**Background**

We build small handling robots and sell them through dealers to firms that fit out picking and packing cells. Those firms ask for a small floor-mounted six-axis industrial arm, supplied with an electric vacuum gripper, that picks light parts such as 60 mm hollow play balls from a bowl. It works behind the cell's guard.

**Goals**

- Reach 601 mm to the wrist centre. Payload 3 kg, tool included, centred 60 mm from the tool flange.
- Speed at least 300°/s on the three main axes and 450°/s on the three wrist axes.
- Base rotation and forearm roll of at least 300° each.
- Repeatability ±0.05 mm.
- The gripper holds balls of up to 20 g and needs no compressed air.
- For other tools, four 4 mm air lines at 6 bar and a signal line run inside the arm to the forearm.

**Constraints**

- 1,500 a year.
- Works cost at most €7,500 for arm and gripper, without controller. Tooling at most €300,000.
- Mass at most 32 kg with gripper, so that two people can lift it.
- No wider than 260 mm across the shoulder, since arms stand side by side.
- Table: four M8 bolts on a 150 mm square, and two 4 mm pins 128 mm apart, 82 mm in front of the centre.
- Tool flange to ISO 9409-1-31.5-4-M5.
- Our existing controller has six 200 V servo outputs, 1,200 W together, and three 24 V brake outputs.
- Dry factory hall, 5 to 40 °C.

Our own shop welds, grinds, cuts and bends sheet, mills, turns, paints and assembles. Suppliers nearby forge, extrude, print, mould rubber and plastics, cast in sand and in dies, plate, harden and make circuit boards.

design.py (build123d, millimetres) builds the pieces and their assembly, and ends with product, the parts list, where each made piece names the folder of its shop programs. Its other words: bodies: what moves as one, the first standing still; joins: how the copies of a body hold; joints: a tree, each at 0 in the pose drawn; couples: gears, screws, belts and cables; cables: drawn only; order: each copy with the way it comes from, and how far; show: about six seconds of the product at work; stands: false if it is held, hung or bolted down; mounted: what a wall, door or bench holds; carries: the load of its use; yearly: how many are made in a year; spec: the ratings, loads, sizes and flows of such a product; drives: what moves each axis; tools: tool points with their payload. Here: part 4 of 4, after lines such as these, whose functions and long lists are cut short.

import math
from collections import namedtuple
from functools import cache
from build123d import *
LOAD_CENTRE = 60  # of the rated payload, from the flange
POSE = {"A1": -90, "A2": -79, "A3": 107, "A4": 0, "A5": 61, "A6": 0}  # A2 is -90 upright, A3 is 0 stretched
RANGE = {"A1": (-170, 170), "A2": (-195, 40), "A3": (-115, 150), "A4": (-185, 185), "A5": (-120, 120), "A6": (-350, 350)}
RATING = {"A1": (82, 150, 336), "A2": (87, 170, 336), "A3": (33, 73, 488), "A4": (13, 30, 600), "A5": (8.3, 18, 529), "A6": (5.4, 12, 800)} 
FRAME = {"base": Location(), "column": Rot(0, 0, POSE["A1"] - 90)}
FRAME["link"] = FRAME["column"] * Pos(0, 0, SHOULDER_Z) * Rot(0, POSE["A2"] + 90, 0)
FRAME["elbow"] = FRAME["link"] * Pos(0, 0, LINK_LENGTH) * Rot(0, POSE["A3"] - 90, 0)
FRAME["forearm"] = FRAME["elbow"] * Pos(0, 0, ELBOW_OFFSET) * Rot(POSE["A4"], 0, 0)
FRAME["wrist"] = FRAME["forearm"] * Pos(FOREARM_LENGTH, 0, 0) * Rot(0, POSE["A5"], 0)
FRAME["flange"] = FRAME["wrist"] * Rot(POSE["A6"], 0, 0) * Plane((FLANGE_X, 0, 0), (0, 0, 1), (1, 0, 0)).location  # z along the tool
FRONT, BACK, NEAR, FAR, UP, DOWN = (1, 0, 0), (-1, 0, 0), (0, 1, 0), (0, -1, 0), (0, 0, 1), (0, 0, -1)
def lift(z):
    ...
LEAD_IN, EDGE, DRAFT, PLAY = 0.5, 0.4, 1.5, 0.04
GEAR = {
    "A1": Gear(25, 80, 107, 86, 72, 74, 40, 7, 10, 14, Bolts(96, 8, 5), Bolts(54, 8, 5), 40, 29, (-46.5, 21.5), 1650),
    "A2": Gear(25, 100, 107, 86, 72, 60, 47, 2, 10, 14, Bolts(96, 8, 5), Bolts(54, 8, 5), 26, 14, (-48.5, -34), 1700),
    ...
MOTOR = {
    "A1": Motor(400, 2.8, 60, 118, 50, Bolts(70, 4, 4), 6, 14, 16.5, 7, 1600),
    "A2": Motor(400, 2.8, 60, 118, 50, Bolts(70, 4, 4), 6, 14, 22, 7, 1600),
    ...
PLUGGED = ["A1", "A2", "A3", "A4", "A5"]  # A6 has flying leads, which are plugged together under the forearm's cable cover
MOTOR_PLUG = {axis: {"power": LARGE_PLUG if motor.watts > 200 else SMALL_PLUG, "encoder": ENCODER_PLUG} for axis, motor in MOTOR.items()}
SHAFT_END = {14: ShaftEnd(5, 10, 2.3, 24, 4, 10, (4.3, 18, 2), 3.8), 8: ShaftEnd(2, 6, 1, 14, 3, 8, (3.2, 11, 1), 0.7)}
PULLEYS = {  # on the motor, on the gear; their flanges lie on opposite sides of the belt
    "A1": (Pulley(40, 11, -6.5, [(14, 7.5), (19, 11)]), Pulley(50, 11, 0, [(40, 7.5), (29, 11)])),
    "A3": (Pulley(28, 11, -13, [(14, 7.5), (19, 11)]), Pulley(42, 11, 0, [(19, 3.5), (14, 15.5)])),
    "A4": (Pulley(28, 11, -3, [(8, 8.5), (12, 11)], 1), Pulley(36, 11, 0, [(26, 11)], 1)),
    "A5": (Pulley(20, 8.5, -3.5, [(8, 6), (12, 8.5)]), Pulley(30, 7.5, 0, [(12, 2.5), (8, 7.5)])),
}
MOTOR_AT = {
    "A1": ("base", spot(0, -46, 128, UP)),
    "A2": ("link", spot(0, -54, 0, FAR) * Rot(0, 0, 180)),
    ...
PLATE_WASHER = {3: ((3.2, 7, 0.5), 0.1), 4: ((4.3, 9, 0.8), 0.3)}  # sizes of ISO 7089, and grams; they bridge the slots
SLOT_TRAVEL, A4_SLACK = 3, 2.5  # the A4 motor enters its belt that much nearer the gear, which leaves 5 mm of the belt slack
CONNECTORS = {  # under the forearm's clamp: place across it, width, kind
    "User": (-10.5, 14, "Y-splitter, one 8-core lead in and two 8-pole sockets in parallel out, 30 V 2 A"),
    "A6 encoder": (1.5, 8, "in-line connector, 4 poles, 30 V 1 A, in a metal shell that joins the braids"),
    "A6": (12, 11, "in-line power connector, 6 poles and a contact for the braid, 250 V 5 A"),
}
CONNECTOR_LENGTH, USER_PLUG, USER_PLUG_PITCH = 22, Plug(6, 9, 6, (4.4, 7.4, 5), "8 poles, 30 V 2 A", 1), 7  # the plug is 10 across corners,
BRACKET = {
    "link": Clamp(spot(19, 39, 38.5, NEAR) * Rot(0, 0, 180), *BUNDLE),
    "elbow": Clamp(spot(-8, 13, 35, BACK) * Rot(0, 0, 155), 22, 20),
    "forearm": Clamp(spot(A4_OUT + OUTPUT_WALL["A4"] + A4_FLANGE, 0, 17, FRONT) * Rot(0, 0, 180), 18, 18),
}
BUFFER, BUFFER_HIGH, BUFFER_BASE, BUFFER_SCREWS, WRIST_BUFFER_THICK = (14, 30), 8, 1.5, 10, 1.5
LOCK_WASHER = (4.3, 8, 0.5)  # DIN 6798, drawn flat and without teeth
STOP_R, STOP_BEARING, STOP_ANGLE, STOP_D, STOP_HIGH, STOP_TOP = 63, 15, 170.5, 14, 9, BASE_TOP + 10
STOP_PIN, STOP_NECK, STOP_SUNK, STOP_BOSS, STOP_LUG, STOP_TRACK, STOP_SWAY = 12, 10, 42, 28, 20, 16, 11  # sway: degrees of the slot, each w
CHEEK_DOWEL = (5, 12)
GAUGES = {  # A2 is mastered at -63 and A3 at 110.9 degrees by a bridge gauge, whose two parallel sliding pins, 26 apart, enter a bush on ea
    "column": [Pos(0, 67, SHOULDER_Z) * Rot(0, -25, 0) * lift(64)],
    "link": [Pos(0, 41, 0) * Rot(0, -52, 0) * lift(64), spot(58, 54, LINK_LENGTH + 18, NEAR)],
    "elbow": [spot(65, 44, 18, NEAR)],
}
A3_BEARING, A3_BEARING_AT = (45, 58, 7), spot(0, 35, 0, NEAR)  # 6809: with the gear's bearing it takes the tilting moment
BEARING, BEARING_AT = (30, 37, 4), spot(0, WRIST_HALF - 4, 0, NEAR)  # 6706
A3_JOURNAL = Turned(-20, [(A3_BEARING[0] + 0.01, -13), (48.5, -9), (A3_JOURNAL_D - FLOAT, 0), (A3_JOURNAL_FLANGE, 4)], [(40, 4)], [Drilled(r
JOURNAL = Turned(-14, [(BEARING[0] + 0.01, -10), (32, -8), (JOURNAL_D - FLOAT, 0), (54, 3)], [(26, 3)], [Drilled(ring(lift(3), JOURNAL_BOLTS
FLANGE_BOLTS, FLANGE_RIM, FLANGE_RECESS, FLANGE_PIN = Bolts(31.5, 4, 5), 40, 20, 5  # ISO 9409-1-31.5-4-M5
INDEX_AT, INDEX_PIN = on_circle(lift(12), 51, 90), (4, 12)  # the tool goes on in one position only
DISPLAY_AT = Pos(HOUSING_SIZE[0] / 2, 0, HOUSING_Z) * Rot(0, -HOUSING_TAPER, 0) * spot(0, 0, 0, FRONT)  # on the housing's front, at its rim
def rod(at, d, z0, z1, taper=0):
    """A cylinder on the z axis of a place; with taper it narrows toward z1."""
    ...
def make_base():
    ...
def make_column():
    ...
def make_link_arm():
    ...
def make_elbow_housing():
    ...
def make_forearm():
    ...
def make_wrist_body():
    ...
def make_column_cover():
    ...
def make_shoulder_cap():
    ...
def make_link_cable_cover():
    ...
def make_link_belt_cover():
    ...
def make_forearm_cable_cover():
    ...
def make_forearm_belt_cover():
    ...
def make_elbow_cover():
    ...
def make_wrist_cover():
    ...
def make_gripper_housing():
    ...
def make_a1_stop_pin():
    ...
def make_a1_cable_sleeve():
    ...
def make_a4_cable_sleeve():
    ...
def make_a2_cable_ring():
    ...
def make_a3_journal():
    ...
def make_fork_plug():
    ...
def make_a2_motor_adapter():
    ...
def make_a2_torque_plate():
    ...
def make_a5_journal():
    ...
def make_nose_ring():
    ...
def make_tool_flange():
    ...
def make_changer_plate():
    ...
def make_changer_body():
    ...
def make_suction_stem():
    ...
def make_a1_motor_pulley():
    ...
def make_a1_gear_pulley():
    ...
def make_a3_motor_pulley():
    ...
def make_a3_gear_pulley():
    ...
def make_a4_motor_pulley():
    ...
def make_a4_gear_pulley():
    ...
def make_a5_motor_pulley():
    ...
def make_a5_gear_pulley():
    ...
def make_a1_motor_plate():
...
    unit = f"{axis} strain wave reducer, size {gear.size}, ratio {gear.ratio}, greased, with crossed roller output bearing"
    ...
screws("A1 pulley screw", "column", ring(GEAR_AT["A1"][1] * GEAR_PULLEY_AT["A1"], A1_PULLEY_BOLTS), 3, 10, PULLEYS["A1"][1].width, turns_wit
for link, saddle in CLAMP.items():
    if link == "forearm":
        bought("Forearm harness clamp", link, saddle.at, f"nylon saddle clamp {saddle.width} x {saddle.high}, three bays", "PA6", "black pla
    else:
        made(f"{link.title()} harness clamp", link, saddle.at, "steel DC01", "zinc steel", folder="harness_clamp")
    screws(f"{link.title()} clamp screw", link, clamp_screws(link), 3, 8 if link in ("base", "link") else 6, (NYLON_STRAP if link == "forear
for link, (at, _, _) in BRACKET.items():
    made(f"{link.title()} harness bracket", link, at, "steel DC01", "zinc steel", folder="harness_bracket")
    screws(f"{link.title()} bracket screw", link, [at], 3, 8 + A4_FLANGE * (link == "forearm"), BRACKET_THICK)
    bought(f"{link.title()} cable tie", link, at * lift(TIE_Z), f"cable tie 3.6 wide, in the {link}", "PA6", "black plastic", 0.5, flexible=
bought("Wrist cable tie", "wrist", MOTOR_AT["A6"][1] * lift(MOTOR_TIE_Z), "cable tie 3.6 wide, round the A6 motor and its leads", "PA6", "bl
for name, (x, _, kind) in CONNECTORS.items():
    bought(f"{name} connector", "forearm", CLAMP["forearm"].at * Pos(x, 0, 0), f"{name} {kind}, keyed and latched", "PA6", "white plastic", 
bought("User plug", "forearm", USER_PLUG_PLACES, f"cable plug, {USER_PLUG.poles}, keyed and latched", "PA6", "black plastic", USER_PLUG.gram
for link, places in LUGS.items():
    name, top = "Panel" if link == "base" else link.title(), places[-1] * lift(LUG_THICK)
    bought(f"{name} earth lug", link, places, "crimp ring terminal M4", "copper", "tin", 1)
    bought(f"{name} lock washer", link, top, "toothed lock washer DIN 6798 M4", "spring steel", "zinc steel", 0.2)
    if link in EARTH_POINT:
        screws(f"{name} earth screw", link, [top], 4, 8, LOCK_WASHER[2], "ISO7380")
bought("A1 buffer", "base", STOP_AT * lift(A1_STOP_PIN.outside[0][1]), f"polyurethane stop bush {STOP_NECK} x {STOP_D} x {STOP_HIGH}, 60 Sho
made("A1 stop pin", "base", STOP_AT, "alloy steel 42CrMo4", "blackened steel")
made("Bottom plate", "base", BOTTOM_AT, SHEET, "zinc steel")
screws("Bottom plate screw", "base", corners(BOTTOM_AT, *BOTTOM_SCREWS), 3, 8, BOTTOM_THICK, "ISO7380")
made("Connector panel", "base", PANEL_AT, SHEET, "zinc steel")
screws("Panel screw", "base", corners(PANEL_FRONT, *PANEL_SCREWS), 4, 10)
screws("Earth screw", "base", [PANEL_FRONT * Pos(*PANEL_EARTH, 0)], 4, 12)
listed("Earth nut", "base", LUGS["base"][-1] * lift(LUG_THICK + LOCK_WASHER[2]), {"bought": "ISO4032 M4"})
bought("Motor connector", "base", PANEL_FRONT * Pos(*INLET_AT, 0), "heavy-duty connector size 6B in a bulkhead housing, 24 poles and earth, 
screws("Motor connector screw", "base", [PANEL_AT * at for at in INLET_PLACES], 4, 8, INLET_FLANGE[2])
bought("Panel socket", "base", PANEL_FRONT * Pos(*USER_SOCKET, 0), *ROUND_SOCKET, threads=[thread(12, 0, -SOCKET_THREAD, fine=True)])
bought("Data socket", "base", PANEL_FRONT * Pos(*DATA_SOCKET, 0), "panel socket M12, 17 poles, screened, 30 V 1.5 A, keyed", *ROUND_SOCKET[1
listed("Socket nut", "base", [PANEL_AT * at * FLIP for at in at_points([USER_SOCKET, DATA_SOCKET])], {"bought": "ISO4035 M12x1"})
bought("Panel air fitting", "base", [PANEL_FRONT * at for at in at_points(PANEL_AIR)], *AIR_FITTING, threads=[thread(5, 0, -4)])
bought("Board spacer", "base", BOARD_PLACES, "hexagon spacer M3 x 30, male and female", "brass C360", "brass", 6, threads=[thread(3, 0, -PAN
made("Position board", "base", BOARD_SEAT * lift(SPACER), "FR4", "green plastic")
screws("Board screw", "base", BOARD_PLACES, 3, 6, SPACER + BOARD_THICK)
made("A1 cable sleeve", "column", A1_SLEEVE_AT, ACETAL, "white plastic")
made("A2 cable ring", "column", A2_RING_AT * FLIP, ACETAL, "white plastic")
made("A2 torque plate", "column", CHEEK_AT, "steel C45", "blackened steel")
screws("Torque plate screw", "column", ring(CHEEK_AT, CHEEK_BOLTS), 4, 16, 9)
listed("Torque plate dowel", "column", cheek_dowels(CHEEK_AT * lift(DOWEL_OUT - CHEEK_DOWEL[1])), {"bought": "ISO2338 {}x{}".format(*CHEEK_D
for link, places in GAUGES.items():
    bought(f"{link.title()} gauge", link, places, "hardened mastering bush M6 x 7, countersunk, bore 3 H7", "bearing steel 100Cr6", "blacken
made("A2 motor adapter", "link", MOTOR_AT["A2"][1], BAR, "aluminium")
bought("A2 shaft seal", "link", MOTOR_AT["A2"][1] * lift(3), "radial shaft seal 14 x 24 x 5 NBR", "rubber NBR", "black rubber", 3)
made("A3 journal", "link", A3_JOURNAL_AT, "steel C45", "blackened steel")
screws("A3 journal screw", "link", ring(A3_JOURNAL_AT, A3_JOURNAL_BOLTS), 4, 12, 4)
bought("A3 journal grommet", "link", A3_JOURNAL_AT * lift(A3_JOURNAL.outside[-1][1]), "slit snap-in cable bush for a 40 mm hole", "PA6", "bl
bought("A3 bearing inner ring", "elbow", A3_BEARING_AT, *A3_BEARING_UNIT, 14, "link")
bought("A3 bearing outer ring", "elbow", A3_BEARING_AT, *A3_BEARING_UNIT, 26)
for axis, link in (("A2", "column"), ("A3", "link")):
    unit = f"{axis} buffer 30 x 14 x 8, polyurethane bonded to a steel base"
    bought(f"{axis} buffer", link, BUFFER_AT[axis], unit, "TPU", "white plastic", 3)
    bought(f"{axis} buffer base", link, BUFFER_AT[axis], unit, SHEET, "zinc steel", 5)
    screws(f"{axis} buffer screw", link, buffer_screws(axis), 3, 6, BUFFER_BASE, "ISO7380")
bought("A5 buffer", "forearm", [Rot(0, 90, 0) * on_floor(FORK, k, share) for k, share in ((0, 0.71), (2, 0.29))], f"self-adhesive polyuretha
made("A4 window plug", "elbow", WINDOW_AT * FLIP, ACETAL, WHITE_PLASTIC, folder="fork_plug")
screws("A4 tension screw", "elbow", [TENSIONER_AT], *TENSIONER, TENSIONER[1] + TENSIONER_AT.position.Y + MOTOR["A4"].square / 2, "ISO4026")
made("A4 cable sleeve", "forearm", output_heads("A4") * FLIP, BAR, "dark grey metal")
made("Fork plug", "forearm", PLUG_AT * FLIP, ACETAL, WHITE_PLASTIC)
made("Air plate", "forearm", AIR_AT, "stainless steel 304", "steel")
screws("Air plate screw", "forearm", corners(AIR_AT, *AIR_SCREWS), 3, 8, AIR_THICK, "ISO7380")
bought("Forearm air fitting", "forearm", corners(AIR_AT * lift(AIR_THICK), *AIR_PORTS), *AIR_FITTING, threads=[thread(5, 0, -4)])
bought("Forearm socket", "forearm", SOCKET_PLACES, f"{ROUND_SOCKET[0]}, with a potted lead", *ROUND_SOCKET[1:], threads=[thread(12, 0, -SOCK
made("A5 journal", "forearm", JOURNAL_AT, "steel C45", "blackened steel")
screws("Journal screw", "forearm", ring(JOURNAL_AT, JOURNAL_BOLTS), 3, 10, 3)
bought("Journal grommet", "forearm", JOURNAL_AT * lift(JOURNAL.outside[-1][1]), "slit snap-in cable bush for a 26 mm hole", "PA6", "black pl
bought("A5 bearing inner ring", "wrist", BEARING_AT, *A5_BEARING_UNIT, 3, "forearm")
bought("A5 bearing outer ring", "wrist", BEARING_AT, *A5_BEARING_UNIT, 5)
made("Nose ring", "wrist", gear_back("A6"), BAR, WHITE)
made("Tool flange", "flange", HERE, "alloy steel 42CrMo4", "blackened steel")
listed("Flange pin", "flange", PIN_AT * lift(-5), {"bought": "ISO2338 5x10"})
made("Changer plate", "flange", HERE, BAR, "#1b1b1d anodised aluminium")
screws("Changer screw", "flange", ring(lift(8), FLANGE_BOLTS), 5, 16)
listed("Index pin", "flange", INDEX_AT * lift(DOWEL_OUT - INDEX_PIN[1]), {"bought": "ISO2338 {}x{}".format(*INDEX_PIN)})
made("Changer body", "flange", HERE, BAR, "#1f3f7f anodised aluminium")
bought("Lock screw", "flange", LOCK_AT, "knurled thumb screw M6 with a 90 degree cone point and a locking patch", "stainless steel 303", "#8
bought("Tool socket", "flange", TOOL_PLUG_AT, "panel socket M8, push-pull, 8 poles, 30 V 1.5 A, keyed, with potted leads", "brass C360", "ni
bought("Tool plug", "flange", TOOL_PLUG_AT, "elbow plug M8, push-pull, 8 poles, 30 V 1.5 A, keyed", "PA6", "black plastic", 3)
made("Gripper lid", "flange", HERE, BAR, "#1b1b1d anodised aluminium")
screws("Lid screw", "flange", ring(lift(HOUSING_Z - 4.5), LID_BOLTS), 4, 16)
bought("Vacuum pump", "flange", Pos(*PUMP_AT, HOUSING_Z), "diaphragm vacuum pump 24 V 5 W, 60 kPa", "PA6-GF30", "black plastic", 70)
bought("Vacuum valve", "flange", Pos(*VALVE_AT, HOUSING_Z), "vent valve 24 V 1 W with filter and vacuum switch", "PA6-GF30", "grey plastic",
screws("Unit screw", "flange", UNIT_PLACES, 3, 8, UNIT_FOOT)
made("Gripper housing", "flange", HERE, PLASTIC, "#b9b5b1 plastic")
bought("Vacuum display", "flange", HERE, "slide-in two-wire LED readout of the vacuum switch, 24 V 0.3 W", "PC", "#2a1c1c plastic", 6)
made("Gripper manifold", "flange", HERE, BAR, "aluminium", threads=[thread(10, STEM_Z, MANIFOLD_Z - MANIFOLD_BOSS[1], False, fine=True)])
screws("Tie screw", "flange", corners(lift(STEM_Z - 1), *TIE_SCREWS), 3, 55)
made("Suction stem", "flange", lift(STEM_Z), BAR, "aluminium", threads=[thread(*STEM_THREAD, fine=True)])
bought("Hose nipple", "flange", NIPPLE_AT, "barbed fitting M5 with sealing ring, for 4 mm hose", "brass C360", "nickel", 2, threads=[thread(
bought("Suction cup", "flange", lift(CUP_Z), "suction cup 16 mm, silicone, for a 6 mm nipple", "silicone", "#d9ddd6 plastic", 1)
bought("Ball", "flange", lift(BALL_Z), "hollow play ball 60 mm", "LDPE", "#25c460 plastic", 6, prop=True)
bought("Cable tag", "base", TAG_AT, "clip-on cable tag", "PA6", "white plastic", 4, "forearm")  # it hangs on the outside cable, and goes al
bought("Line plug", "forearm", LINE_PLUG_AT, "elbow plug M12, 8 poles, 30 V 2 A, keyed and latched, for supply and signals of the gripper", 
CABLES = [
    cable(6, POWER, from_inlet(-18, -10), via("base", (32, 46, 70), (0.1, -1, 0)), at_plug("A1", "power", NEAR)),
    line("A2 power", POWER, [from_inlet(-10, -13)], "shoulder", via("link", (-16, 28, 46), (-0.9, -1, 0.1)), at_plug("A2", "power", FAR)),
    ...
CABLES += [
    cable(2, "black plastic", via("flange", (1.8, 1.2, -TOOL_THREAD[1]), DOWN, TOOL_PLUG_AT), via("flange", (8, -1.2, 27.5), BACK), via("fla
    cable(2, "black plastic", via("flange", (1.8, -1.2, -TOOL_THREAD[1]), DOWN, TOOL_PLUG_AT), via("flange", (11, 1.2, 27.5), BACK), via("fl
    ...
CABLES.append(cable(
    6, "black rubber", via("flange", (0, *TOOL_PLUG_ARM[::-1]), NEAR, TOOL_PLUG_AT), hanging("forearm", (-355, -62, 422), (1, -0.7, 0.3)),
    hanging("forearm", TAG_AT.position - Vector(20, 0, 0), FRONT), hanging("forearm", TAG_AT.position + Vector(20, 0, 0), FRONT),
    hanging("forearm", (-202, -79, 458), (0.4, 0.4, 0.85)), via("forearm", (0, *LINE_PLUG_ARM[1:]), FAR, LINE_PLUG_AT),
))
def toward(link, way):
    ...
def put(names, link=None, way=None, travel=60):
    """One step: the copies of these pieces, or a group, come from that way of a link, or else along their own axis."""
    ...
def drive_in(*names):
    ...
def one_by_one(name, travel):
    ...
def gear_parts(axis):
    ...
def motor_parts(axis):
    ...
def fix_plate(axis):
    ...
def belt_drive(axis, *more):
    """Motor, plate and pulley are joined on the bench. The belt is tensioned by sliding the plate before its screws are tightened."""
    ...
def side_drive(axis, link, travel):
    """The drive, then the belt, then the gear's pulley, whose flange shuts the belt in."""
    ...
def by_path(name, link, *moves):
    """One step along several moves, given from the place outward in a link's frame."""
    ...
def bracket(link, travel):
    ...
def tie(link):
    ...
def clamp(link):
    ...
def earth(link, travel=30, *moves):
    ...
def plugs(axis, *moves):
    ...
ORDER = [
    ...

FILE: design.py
    # The belt is held open through the window; the motor's pulley enters it slack, and is then let down into mesh.
    belt_drive("A4"), by_path("@A4 drive", "elbow", (0, 0, A4_SLACK), (-25, 0, 0), (0, 3, 4), (-140, 0, 0)), *fix_plate("A4"), *drive_in("A4 tension screw"),
    put("A4 window plug", "elbow", FAR, 20), *bracket("elbow", 50),
    put("Forearm", "forearm", FRONT), put("A4 cable sleeve", "forearm", FRONT, 270), *drive_in("A4 output screw"), *bracket("forearm", 200),
    # The harness is drawn in here, and is wrapped in foam tape where clamps and ties grip it
    tie("forearm"), {"group": "air outlet", "steps": [put("Air plate"), put("Forearm air fitting")]}, put("@air outlet", "forearm", NEAR), *drive_in("Air plate screw"), put("Forearm socket"),
    put("Fork plug", "forearm", FRONT, 110), *one_by_one("A5 buffer", 30),
    put("Wrist body", "forearm", FRONT, 110), put(gear_parts("A5"), "forearm", FAR), *drive_in("A5 gear screw", "A5 output screw"),
    {"group": "journal", "steps": [put("A5 journal"), put(["A5 bearing inner ring", "A5 bearing outer ring"], "forearm", FAR)]},
    put("@journal", "forearm", NEAR), *drive_in("Journal screw"), put("Journal grommet"), *side_drive("A5", "forearm", 100),
    put(motor_parts("A6"), "wrist", BACK, 110), *drive_in("A6 motor screw"), put(gear_parts("A6")), put("Nose ring"), *drive_in("A6 gear screw", "A6 shaft screw"), put("A6 grease plug"),
    {"group": "tool flange", "steps": [put("Tool flange"), put("Flange pin")]},  # pressed on the bench, with the flange's back on the anvil
    put("@tool flange", "flange", UP), *drive_in("A6 output screw"),
    *earth("wrist"), tie("wrist"), *plugs("A5", (-2.7, 0, 0), (0, 0, 14), (4.5, 0, 0), (0, 70, 0)),
    *[put(f"{name} connector") for name in CONNECTORS], *clamp("forearm"), by_path("User plug", "forearm", (6, 0, 0), (0, 30, 0)), *earth("forearm"),
    *plugs("A4", (0, 2.7, 0), (0, 0, 15), (0, -2.7, 0), (0, 0, 14), (0, -8, 0), (-100, 0, 0)), *earth("elbow", 100, (-20, 0, 0), (0, -27, -4), (-90, 0, 0)), tie("elbow"), put("A3 journal grommet"),
    *plugs("A3", (2.7, 0, 0), (0, 90, 0)), *clamp("link"), *earth("link"),
    by_path("A2 power plug", "link", (-5.2, 0, 0), (0, 21, 0), (7, 0, 14.2), (0, 90, 0)), by_path("A2 encoder plug", "link", (-2.7, 0, 0), (0, 90, 0)),
    tie("link"), *clamp("column"), *earth("column", 5),
    *plugs("A1", (5.2, 0, 0), (0, 0, -80)), *clamp("base"),
    {"group": "panel", "steps": [put("Connector panel"), put("Motor connector"), *drive_in("Motor connector screw", "Earth screw"), put(["Panel socket", "Data socket"]), put("Panel air fitting"), put("Socket nut"),
                                 *one_by_one("Panel earth lug", 20), put("Panel lock washer"), put("Earth nut"), put("Board spacer"), put("Position board"), *drive_in("Board screw")]},
    put("@panel", "base", NEAR), *drive_in("Panel screw"), put("Bottom plate"), *drive_in("Bottom plate screw"),
    *[step for name in COVERS for step in (put(name, "base", PLACES[f"{name} screw"][0].z_axis.direction), *drive_in(f"{name} screw"))],
    *[step for link in GAUGES for step in one_by_one(f"{link.title()} gauge", 12)],
    put("Changer plate"), *drive_in("Changer screw"), put("Index pin"),
    {"group": "sucker", "steps": [put("Gripper manifold"), put("Suction stem"), put("Hose nipple"), put("Suction cup")]},
    {"group": "housing", "steps": [put("Gripper housing"), put("Vacuum display", "flange", -DISPLAY_AT.x_axis.direction, 40)]},
    {"group": "gripper", "steps": [put("Changer body"), put("Tool socket"), put("Gripper lid"), *drive_in("Lid screw"), put(["Vacuum pump", "Vacuum valve"]), *drive_in("Unit screw"),
                                   put("@housing", "flange", UP), put("@sucker", "flange", UP), *drive_in("Tie screw")]},
    put("@gripper", "flange", UP), put("Lock screw", travel=20), put("Tool plug", travel=20), put("Ball"), put("Line plug"), put("Cable tag", "base", FAR),
]


# ================================================================ joints and drives
def hinge(name, on, moves, at, axis, **more):
    return {"name": name, "type": "hinge", "on": on, "moves": moves, "at": at, "axis": axis, **more}


JOINTS, COUPLES, DRIVES = [], [], []
for (axis, gear), on, moves, way in zip(GEAR.items(), FRAME, list(FRAME)[1:], (UP, NEAR, NEAR, FRONT, NEAR, UP)):
    along, (rated, peak, speed) = toward(moves, way), RATING[axis]
    JOINTS.append(hinge(axis, on, moves, PLACES[f"{axis} flexspline"][0].position, along, range=[end - POSE[axis] for end in RANGE[axis]]))
    JOINTS.append(hinge(f"{axis} rotor", MOTOR_AT[axis][0], f"{axis} rotor", PLACES[f"{axis} motor rotor"][0].position, along))
    ratio = {"A1": gear.ratio + 1, "A2": gear.ratio}.get(axis, -gear.ratio)  # at A1 and A2 the flexspline stands and the housing turns
    COUPLES.append({"follows": f"{axis} input" if axis in PULLEYS else f"{axis} rotor", "drive": axis, "ratio": ratio, "between": copies(f"{axis} wave generator", f"{axis} flexspline" if ratio < 0 else f"{axis} circular spline"), "unit": True})
    if axis in PULLEYS:
        JOINTS.append(hinge(f"{axis} input", on, f"{axis} input", PLACES[f"{axis} wave generator"][0].position, along))
        COUPLES.append({"follows": f"{axis} rotor", "drive": f"{axis} input", "between": copies(f"{axis} motor pulley", f"{axis} gear pulley"), "belt": f"{axis} belt-1"})
    DRIVES.append({"joint": axis, "by": copies(f"{axis} motor stator", f"{axis} motor rotor"), "rated": rated, "peak": peak, "speed": speed, "brake": True})


def placed(name, piece=None):
    """The copies of a piece in the product; screws are drawn from their listed size."""
    piece = make_screw(*SCREWS[name]) if piece is None else piece
    return [at * piece for at in PLACES[name]]


if __name__ == "__main__":
    assembly = Compound(children=[
        *placed("Base", make_base()),  # Base
        *placed("Column", make_column()),  # Column
        *placed("Link arm", make_link_arm()),  # Link arm
        *placed("Elbow housing", make_elbow_housing()),  # Elbow housing
        *placed("Forearm", make_forearm()),  # Forearm
        *placed("Wrist body", make_wrist_body()),  # Wrist body
        *placed("Shoulder cap", make_shoulder_cap()),  # Shoulder cap
        *placed("Shoulder cap screw"),  # Shoulder cap screw
        *placed("Column cover", make_column_cover()),  # Column cover
        *placed("Column cover screw"),  # Column cover screw
        *placed("Link belt cover", make_link_belt_cover()),  # Link belt cover
        *placed("Link belt cover screw"),  # Link belt cover screw
        *placed("Link cable cover", make_link_cable_cover()),  # Link cable cover
        *placed("Link cable cover screw"),  # Link cable cover screw
        *placed("Elbow cover", make_elbow_cover()),  # Elbow cover
        *placed("Elbow cover screw"),  # Elbow cover screw
        *placed("Forearm belt cover", make_forearm_belt_cover()),  # Forearm belt cover
        *placed("Forearm belt cover screw"),  # Forearm belt cover screw
        *placed("Forearm cable cover", make_forearm_cable_cover()),  # Forearm cable cover
        *placed("Forearm cable cover screw"),  # Forearm cable cover screw
        *placed("Wrist cover", make_wrist_cover()),  # Wrist cover
        *placed("Wrist cover screw"),  # Wrist cover screw
        *placed("A1 circular spline", make_circular_spline("A1")),  # A1 circular spline
        *placed("A1 output bearing", make_output_bearing("A1")),  # A1 output bearing
        *placed("A1 output seal", make_output_seal("A1")),  # A1 output seal
        *placed("A1 flexspline", make_flexspline("A1")),  # A1 flexspline
        *placed("A1 wave generator", make_wave_generator("A1")),  # A1 wave generator
        *placed("A1 gear screw"),  # A1 gear screw
        *placed("A1 output screw"),  # A1 output screw
        *placed("A1 motor stator", make_stator("A1")),  # A1 motor stator
        *placed("A1 motor brake", make_brake("A1")),  # A1 motor brake
        *placed("A1 motor encoder", make_encoder("A1")),  # A1 motor encoder
        *placed("A1 motor rotor", make_rotor("A1")),  # A1 motor rotor
        *placed("A1 motor screw"),  # A1 motor screw
        *placed("A1 power plug", make_plug(MOTOR_PLUG["A1"]["power"])),  # A1 power plug
        *placed("A1 encoder plug", make_plug(MOTOR_PLUG["A1"]["encoder"])),  # A1 encoder plug
        *placed("A1 motor plate", make_a1_motor_plate()),  # A1 motor plate
        *placed("A1 plate washer", tube(*PLATE_WASHER[4][0])),  # A1 plate washer
        *placed("A1 plate screw"),  # A1 plate screw
        *placed("A1 motor pulley", make_a1_motor_pulley()),  # A1 motor pulley
        *placed("A1 gear pulley", make_a1_gear_pulley()),  # A1 gear pulley
        *placed("A1 motor end washer", tube(*SHAFT_END[14].washer)),  # A1 motor end washer
        *placed("A1 motor end screw"),  # A1 motor end screw
        *placed("A1 belt", make_belt("A1")),  # A1 belt
        *placed("A2 circular spline", make_circular_spline("A2")),  # A2 circular spline
        *placed("A2 output bearing", make_output_bearing("A2")),  # A2 output bearing
        *placed("A2 output seal", make_output_seal("A2")),  # A2 output seal
        *placed("A2 flexspline", make_flexspline("A2")),  # A2 flexspline
        *placed("A2 wave generator", make_wave_generator("A2")),  # A2 wave generator
        *placed("A2 gear screw"),  # A2 gear screw
        *placed("A2 output screw"),  # A2 output screw
        *placed("A2 motor stator", make_stator("A2")),  # A2 motor stator
        *placed("A2 motor brake", make_brake("A2")),  # A2 motor brake
        *placed("A2 motor encoder", make_encoder("A2")),  # A2 motor encoder
        *placed("A2 motor rotor", make_rotor("A2")),  # A2 motor rotor
        *placed("A2 motor screw"),  # A2 motor screw
        *placed("A2 power plug", make_plug(MOTOR_PLUG["A2"]["power"])),  # A2 power plug
        *placed("A2 encoder plug", make_plug(MOTOR_PLUG["A2"]["encoder"])),  # A2 encoder plug
        *placed("A2 shaft screw"),  # A2 shaft screw
        *placed("A2 grease plug", make_grease_plug()),  # A2 grease plug
        *placed("A3 circular spline", make_circular_spline("A3")),  # A3 circular spline
        *placed("A3 output bearing", make_output_bearing("A3")),  # A3 output bearing
        *placed("A3 output seal", make_output_seal("A3")),  # A3 output seal
        *placed("A3 flexspline", make_flexspline("A3")),  # A3 flexspline
        *placed("A3 wave generator", make_wave_generator("A3")),  # A3 wave generator
        *placed("A3 gear screw"),  # A3 gear screw
        *placed("A3 output screw"),  # A3 output screw
        *placed("A3 motor stator", make_stator("A3")),  # A3 motor stator
        *placed("A3 motor brake", make_brake("A3")),  # A3 motor brake
        *placed("A3 motor encoder", make_encoder("A3")),  # A3 motor encoder
        *placed("A3 motor rotor", make_rotor("A3")),  # A3 motor rotor
        *placed("A3 motor screw"),  # A3 motor screw
        *placed("A3 power plug", make_plug(MOTOR_PLUG["A3"]["power"])),  # A3 power plug
        *placed("A3 encoder plug", make_plug(MOTOR_PLUG["A3"]["encoder"])),  # A3 encoder plug
        *placed("A3 motor plate", make_a3_motor_plate()),  # A3 motor plate
        *placed("A3 plate washer", tube(*PLATE_WASHER[4][0])),  # A3 plate washer
        *placed("A3 plate screw"),  # A3 plate screw
        *placed("A3 motor pulley", make_a3_motor_pulley()),  # A3 motor pulley
        *placed("A3 gear pulley", make_a3_gear_pulley()),  # A3 gear pulley
        *placed("A3 motor end washer", tube(*SHAFT_END[14].washer)),  # A3 motor end washer
        *placed("A3 motor end screw"),  # A3 motor end screw
        *placed("A3 gear end washer", tube(*SHAFT_END[14].washer)),  # A3 gear end washer
        *placed("A3 gear end screw"),  # A3 gear end screw
        *placed("A3 belt", make_belt("A3")),  # A3 belt
        *placed("A4 circular spline", make_circular_spline("A4")),  # A4 circular spline
        *placed("A4 output bearing", make_output_bearing("A4")),  # A4 output bearing
        *placed("A4 output seal", make_output_seal("A4")),  # A4 output seal
        *placed("A4 flexspline", make_flexspline("A4")),  # A4 flexspline
        *placed("A4 wave generator", make_wave_generator("A4")),  # A4 wave generator
        *placed("A4 gear screw"),  # A4 gear screw
        *placed("A4 output screw"),  # A4 output screw
        *placed("A4 motor stator", make_stator("A4")),  # A4 motor stator
        *placed("A4 motor brake", make_brake("A4")),  # A4 motor brake
        *placed("A4 motor encoder", make_encoder("A4")),  # A4 motor encoder
        *placed("A4 motor rotor", make_rotor("A4")),  # A4 motor rotor
        *placed("A4 motor screw"),  # A4 motor screw
        *placed("A4 power plug", make_plug(MOTOR_PLUG["A4"]["power"])),  # A4 power plug
        *placed("A4 encoder plug", make_plug(MOTOR_PLUG["A4"]["encoder"])),  # A4 encoder plug
        *placed("A4 motor plate", make_a4_motor_plate()),  # A4 motor plate
        *placed("A4 plate washer", tube(*PLATE_WASHER[3][0])),  # A4 plate washer
        *placed("A4 plate screw"),  # A4 plate screw
        *placed("A4 motor pulley", make_a4_motor_pulley()),  # A4 motor pulley
        *placed("A4 gear pulley", make_a4_gear_pulley()),  # A4 gear pulley
        *placed("A4 motor end washer", tube(*SHAFT_END[8].washer)),  # A4 motor end washer
        *placed("A4 motor end screw"),  # A4 motor end screw
        *placed("A4 belt", make_belt("A4")),  # A4 belt
        *placed("A5 circular spline", make_circular_spline("A5")),  # A5 circular spline
        *placed("A5 output bearing", make_output_bearing("A5")),  # A5 output bearing
        *placed("A5 output seal", make_output_seal("A5")),  # A5 output seal
        *placed("A5 flexspline", make_flexspline("A5")),  # A5 flexspline
        *placed("A5 wave generator", make_wave_generator("A5")),  # A5 wave generator
        *placed("A5 gear screw"),  # A5 gear screw
        *placed("A5 output screw"),  # A5 output screw
        *placed("A5 motor stator", make_stator("A5")),  # A5 motor stator
        *placed("A5 motor brake", make_brake("A5")),  # A5 motor brake
        *placed("A5 motor encoder", make_encoder("A5")),  # A5 motor encoder
        *placed("A5 motor rotor", make_rotor("A5")),  # A5 motor rotor
        *placed("A5 motor screw"),  # A5 motor screw
        *placed("A5 power plug", make_plug(MOTOR_PLUG["A5"]["power"])),  # A5 power plug
        *placed("A5 encoder plug", make_plug(MOTOR_PLUG["A5"]["encoder"])),  # A5 encoder plug
        *placed("A5 motor plate", make_a5_motor_plate()),  # A5 motor plate
        *placed("A5 plate washer", tube(*PLATE_WASHER[3][0])),  # A5 plate washer
        *placed("A5 plate screw"),  # A5 plate screw
        *placed("A5 motor pulley", make_a5_motor_pulley()),  # A5 motor pulley
        *placed("A5 gear pulley", make_a5_gear_pulley()),  # A5 gear pulley
        *placed("A5 motor end washer", tube(*SHAFT_END[8].washer)),  # A5 motor end washer
        *placed("A5 motor end screw"),  # A5 motor end screw
        *placed("A5 gear end washer", tube(*SHAFT_END[8].washer)),  # A5 gear end washer
        *placed("A5 gear end screw"),  # A5 gear end screw
        *placed("A5 belt", make_belt("A5")),  # A5 belt
        *placed("A6 circular spline", make_circular_spline("A6")),  # A6 circular spline
        *placed("A6 output bearing", make_output_bearing("A6")),  # A6 output bearing
        *placed("A6 output seal", make_output_seal("A6")),  # A6 output seal
        *placed("A6 flexspline", make_flexspline("A6")),  # A6 flexspline
        *placed("A6 wave generator", make_wave_generator("A6")),  # A6 wave generator
        *placed("A6 gear screw"),  # A6 gear screw
        *placed("A6 output screw"),  # A6 output screw
        *placed("A6 motor stator", make_stator("A6")),  # A6 motor stator
        *placed("A6 motor brake", make_brake("A6")),  # A6 motor brake
        *placed("A6 motor encoder", make_encoder("A6")),  # A6 motor encoder
        *placed("A6 motor rotor", make_rotor("A6")),  # A6 motor rotor
        *placed("A6 motor screw"),  # A6 motor screw
        *placed("A6 shaft screw"),  # A6 shaft screw
        *placed("A6 grease plug", make_grease_plug()),  # A6 grease plug
        *placed("A1 pulley screw"),  # A1 pulley screw
        *placed("Base harness clamp", make_harness_clamp()),  # Base harness clamp
        *placed("Base clamp screw"),  # Base clamp screw
        *placed("Column harness clamp", make_harness_clamp()),  # Column harness clamp
        *placed("Column clamp screw"),  # Column clamp screw
        *placed("Link harness clamp", make_harness_clamp()),  # Link harness clamp
        *placed("Link clamp screw"),  # Link clamp screw
        *placed("Forearm harness clamp", make_forearm_harness_clamp()),  # Forearm harness clamp
        *placed("Forearm clamp screw"),  # Forearm clamp screw
        *placed("Link harness bracket", make_harness_bracket()),  # Link harness bracket
        *placed("Link bracket screw"),  # Link bracket screw
        *placed("Link cable tie", make_harness_tie("link")),  # Link cable tie
        *placed("Elbow harness bracket", make_harness_bracket()),  # Elbow harness bracket
        *placed("Elbow bracket screw"),  # Elbow bracket screw
        *placed("Elbow cable tie", make_harness_tie("elbow")),  # Elbow cable tie
        *placed("Forearm harness bracket", make_harness_bracket()),  # Forearm harness bracket
        *placed("Forearm bracket screw"),  # Forearm bracket screw
        *placed("Forearm cable tie", make_harness_tie("forearm")),  # Forearm cable tie
        *placed("Wrist cable tie", make_motor_tie()),  # Wrist cable tie
        *placed("User connector", make_connector("User")),  # User connector
        *placed("User plug", make_plug(USER_PLUG)),  # User plug
        *placed("A6 encoder connector", make_connector("A6 encoder")),  # A6 encoder connector
        *placed("A6 connector", make_connector("A6")),  # A6 connector
        *placed("Panel earth lug", make_earth_lug()),  # Panel earth lug
        *placed("Panel lock washer", tube(*LOCK_WASHER)),  # Panel lock washer
        *placed("Column earth lug", make_earth_lug()),  # Column earth lug
        *placed("Column lock washer", tube(*LOCK_WASHER)),  # Column lock washer
        *placed("Column earth screw"),  # Column earth screw
        *placed("Link earth lug", make_earth_lug()),  # Link earth lug
        *placed("Link lock washer", tube(*LOCK_WASHER)),  # Link lock washer
        *placed("Link earth screw"),  # Link earth screw
        *placed("Elbow earth lug", make_earth_lug()),  # Elbow earth lug
        *placed("Elbow lock washer", tube(*LOCK_WASHER)),  # Elbow lock washer
        *placed("Elbow earth screw"),  # Elbow earth screw
        *placed("Forearm earth lug", make_earth_lug()),  # Forearm earth lug
        *placed("Forearm lock washer", tube(*LOCK_WASHER)),  # Forearm lock washer
        *placed("Forearm earth screw"),  # Forearm earth screw
        *placed("Wrist earth lug", make_earth_lug()),  # Wrist earth lug
        *placed("Wrist lock washer", tube(*LOCK_WASHER)),  # Wrist lock washer
        *placed("Wrist earth screw"),  # Wrist earth screw
        *placed("A1 buffer", tube(STOP_NECK + PLAY, STOP_D, STOP_HIGH)),  # A1 buffer
        *placed("A1 stop pin", make_a1_stop_pin()),  # A1 stop pin
        *placed("Bottom plate", make_bottom_plate()),  # Bottom plate
        *placed("Bottom plate screw"),  # Bottom plate screw
        *placed("Connector panel", make_connector_panel()),  # Connector panel
        *placed("Panel screw"),  # Panel screw
        *placed("Earth screw"),  # Earth screw
        *placed("Earth nut", make_nut(4, 7, 3.2)),  # Earth nut
        *placed("Motor connector", make_motor_inlet()),  # Motor connector
        *placed("Motor connector screw"),  # Motor connector screw
        *placed("Panel socket", make_round_socket()),  # Panel socket
        *placed("Data socket", make_round_socket()),  # Data socket
        *placed("Socket nut", make_nut(12, 18, 6)),  # Socket nut
        *placed("Panel air fitting", make_air_fitting()),  # Panel air fitting
        *placed("Board spacer", make_board_spacer()),  # Board spacer
        *placed("Position board", make_position_board()),  # Position board
        *placed("Board screw"),  # Board screw
        *placed("A1 cable sleeve", make_a1_cable_sleeve()),  # A1 cable sleeve
        *placed("A2 cable ring", make_a2_cable_ring()),  # A2 cable ring
        *placed("A2 torque plate", make_a2_torque_plate()),  # A2 torque plate
        *placed("Torque plate screw"),  # Torque plate screw
        *placed("Torque plate dowel", dowel(*CHEEK_DOWEL)),  # Torque plate dowel
        *placed("Column gauge", make_gauge()),  # Column gauge

        *placed("Link gauge", make_gauge()),  # Link gauge
        *placed("Elbow gauge", make_gauge()),  # Elbow gauge
        *placed("A2 motor adapter", make_a2_motor_adapter()),  # A2 motor adapter
        *placed("A2 shaft seal", make_shaft_seal()),  # A2 shaft seal
        *placed("A3 journal", make_a3_journal()),  # A3 journal
        *placed("A3 journal screw"),  # A3 journal screw
        *placed("A3 journal grommet", make_grommet(A3_JOURNAL)),  # A3 journal grommet
        *placed("A3 bearing inner ring", bearing_ring(A3_BEARING, False)),  # A3 bearing inner ring
        *placed("A3 bearing outer ring", bearing_ring(A3_BEARING, True)),  # A3 bearing outer ring
        *placed("A2 buffer", make_buffer()),  # A2 buffer
        *placed("A2 buffer base", make_buffer_base()),  # A2 buffer base
        *placed("A2 buffer screw"),  # A2 buffer screw
        *placed("A3 buffer", make_buffer()),  # A3 buffer
        *placed("A3 buffer base", make_buffer_base()),  # A3 buffer base
        *placed("A3 buffer screw"),  # A3 buffer screw
        *placed("A5 buffer", buffer_layer(0, WRIST_BUFFER_THICK)),  # A5 buffer
        *placed("A4 window plug", make_fork_plug()),  # A4 window plug
        *placed("A4 tension screw"),  # A4 tension screw
        *placed("A4 cable sleeve", make_a4_cable_sleeve()),  # A4 cable sleeve
        *placed("Fork plug", make_fork_plug()),  # Fork plug
        *placed("Air plate", make_air_plate()),  # Air plate
        *placed("Air plate screw"),  # Air plate screw
        *placed("Forearm air fitting", make_air_fitting()),  # Forearm air fitting
        *placed("Forearm socket", make_round_socket()),  # Forearm socket
        *placed("A5 journal", make_a5_journal()),  # A5 journal
        *placed("Journal screw"),  # Journal screw
        *placed("Journal grommet", make_grommet(JOURNAL)),  # Journal grommet
        *placed("A5 bearing inner ring", bearing_ring(BEARING, False)),  # A5 bearing inner ring
        *placed("A5 bearing outer ring", bearing_ring(BEARING, True)),  # A5 bearing outer ring
        *placed("Nose ring", make_nose_ring()),  # Nose ring
        *placed("Tool flange", make_tool_flange()),  # Tool flange
        *placed("Flange pin", rod(HERE, FLANGE_PIN, 0, 10)),  # Flange pin
        *placed("Changer plate", make_changer_plate()),  # Changer plate
        *placed("Changer screw"),  # Changer screw
        *placed("Index pin", dowel(*INDEX_PIN)),  # Index pin
        *placed("Changer body", make_changer_body()),  # Changer body
        *placed("Lock screw", make_lock_screw()),  # Lock screw
        *placed("Tool socket", make_tool_socket()),  # Tool socket
        *placed("Tool plug", make_tool_plug()),  # Tool plug
        *placed("Gripper lid", make_gripper_lid()),  # Gripper lid
        *placed("Lid screw"),  # Lid screw
        *placed("Vacuum pump", make_vacuum_pump()),  # Vacuum pump
        *placed("Vacuum valve", make_vacuum_valve()),  # Vacuum valve
        *placed("Unit screw"),  # Unit screw
        *placed("Gripper housing", make_gripper_housing()),  # Gripper housing
        *placed("Vacuum display", make_vacuum_display()),  # Vacuum display
        *placed("Gripper manifold", make_gripper_manifold()),  # Gripper manifold
        *placed("Tie screw"),  # Tie screw
        *placed("Suction stem", make_suction_stem()),  # Suction stem
        *placed("Hose nipple", make_hose_nipple()),  # Hose nipple
        *placed("Suction cup", make_suction_cup()),  # Suction cup
        *placed("Ball", make_ball()),  # Ball
        *placed("Cable tag", make_cable_tag()),  # Cable tag
        *placed("Line plug", make_line_plug()),  # Line plug
    ])

product = {
    "name": "Six-axis industrial arm, 601 mm reach, with vacuum gripper",
    "yearly": 1500,
    "stands": False,
    "mounted": copies("Base"),  # by the table's four M8 bolts and two pins
    "pieces": PIECES,
    "bodies": BODIES,
    "joins": [
        ["A2 cable ring-1", "Column-1", "snap"], ["A3 journal grommet-1", "A3 journal-1", "snap"],
        ["Fork plug-1", "Forearm-1", "snap"], ["A4 window plug-1", "Elbow housing-1", "snap"], ["Journal grommet-1", "A5 journal-1", "snap"],
        ["A2 shaft seal-1", "A2 motor adapter-1", "press"], ["A2 grease plug-1", "A2 flexspline-1", "press"], ["A6 grease plug-1", "A6 flexspline-1", "press"],
        ["A1 stop pin-1", "Base-1", "glue"], ["A1 buffer-1", "A1 stop pin-1", "glue"], ["Index pin-1", "Changer plate-1", "press"], *[[copy, "Column-1", "press"] for copy in copies("Torque plate dowel")],
        ["A4 gear pulley-1", "A4 wave generator-1", "press"], ["A3 bearing inner ring-1", "A3 journal-1", "press"],
        ["A5 bearing inner ring-1", "A5 journal-1", "press"], ["Suction cup-1", "Suction stem-1", "press"],
        ["Flange pin-1", "Tool flange-1", "press"],  # m6 in H7, shut in by two blind holes and drawn at its nominal size
        *[[copy, "Forearm-1", "glue"] for copy in copies("A5 buffer")],
        *[[f"{link.title()} cable tie-1", f"{link.title()} harness bracket-1", "tie"] for link in BRACKET], ["Wrist cable tie-1", "A6 motor brake-1", "tie"],
        *[[f"{name} connector-1", "Forearm harness clamp-1", "clamp"] for name in CONNECTORS],
        *[[copy, "User connector-1", "press"] for copy in copies("User plug")], ["Tool plug-1", "Tool socket-1", "press"], ["Line plug-1", "Forearm socket-1", "press"],
        *[[f"{axis} {kind} plug-1", f"{axis} motor {part}-1", "press"] for axis in PLUGGED for kind, part in zip(MOTOR_PLUG[axis], ("stator", "encoder"))],
    ],
    "joints": JOINTS,  # the ranges are the controller's; the buffers of A1, A2, A3 and A5 stand 0.5 to 2 degrees beyond them. With the gripper's cable on, the controller stops A3 at 140
    "couples": COUPLES,
    "drives": DRIVES,
    "tools": [{"on": "Tool flange-1", "at": (FRAME["flange"] * lift(LOAD_CENTRE)).position, "payload_kg": 3}],
    # Rails. The controller, in its own cabinet, takes 230 V single phase and holds the six drives, the brake outputs and the
    # two-channel stop circuit, which removes the drives' torque and drops the brakes. Each drive trips when its motor is overloaded.
    #   Motor connector: six 3-phase outputs, 200 V. A1, A2 2.8 A (8.4 peak), A3 1.6 A (4.8), A4 1.1 A (3.3), A5, A6 0.6 A (1.8).
    #   Motor connector: three brake outputs, 24 V, 0.6 A, each for two motors.
    #   Motor connector: protective earth, to each motor's case, and by a wire of its own to the panel's stud and on to every casting.
    #   Data socket: one RS-485 pair from each encoder straight to its drive, and a seventh to the board's calibration memory.
    #   Data socket: 24 V, 0.2 A to the position board, whose converter gives the encoders 5 V, 0.5 A. They count turns without it.
    #   Panel socket: 24 V, 2 A and user signals, to both forearm sockets.
    #   Line plug: 24 V, 0.3 A and signals from the lower forearm socket, by the black outside cable to the tool plug, and from its socket to pump, valve and display.
    # Each orange cable takes U, V, W, earth and both brake leads from the motor connector to one motor, A1 to A6 in turn.
    # Six green cables take 5 V, 0 V and the RS-485 pair from the board's J1 to J6 to the encoders; the seventh joins the data socket to J7.
    # The braid of each green cable ends on a pin of its plug there. The board's screen plane joins them all, and the brass spacers earth it on the panel.
    # The braid of each orange cable is clamped to the motor connector's earthed frame, and ends on its motor's case.
    # Blue lines are air: four for the user, from panel to forearm, and the vacuum from stem through valve to pump.
    "cables": CABLES,
    "order": ORDER,
    "show": [
        {"move": {"A2": 17, "A3": 3, "A5": -20}, "seconds": 1},
        {"move": {"A2": 0, "A3": -15, "A5": 15}, "seconds": 0.8},
        {"move": {"A1": 70, "A2": 5, "A3": -35, "A4": 90, "A5": -20, "A6": 180}, "seconds": 1.2},
        {"move": {"A1": 90, "A2": 32, "A3": -15, "A4": 0, "A5": -17, "A6": 0}, "seconds": 1.2},
        {"move": {"A1": 60, "A2": 0, "A3": -20, "A5": 20, "A6": -180}, "seconds": 1},
        {"move": {"A1": 0, "A3": 0, "A5": 0, "A6": 0}, "seconds": 1},
    ],
    "carries": [{"on": ["Tool flange-1"], "newtons": 30}],
    "spec": {  # the arm has no force sensing: it works behind the cell's guard
        "grams": 27900,  # 27 kg, and an estimated 0.9 kg of tool
        "mates": [["Tool flange-1", "PCD 31.5"]],
        "volts": 200,
        "watts": sum(motor.watts for motor in MOTOR.values()),
        "flows": [{"of": "air", "bar": 6, "in": (start * lift(3)).position, "out": (end * lift(3)).position, "bore": 2} for start, end in zip(PLACES["Panel air fitting"], PLACES["Forearm air fitting"])],
    },
}
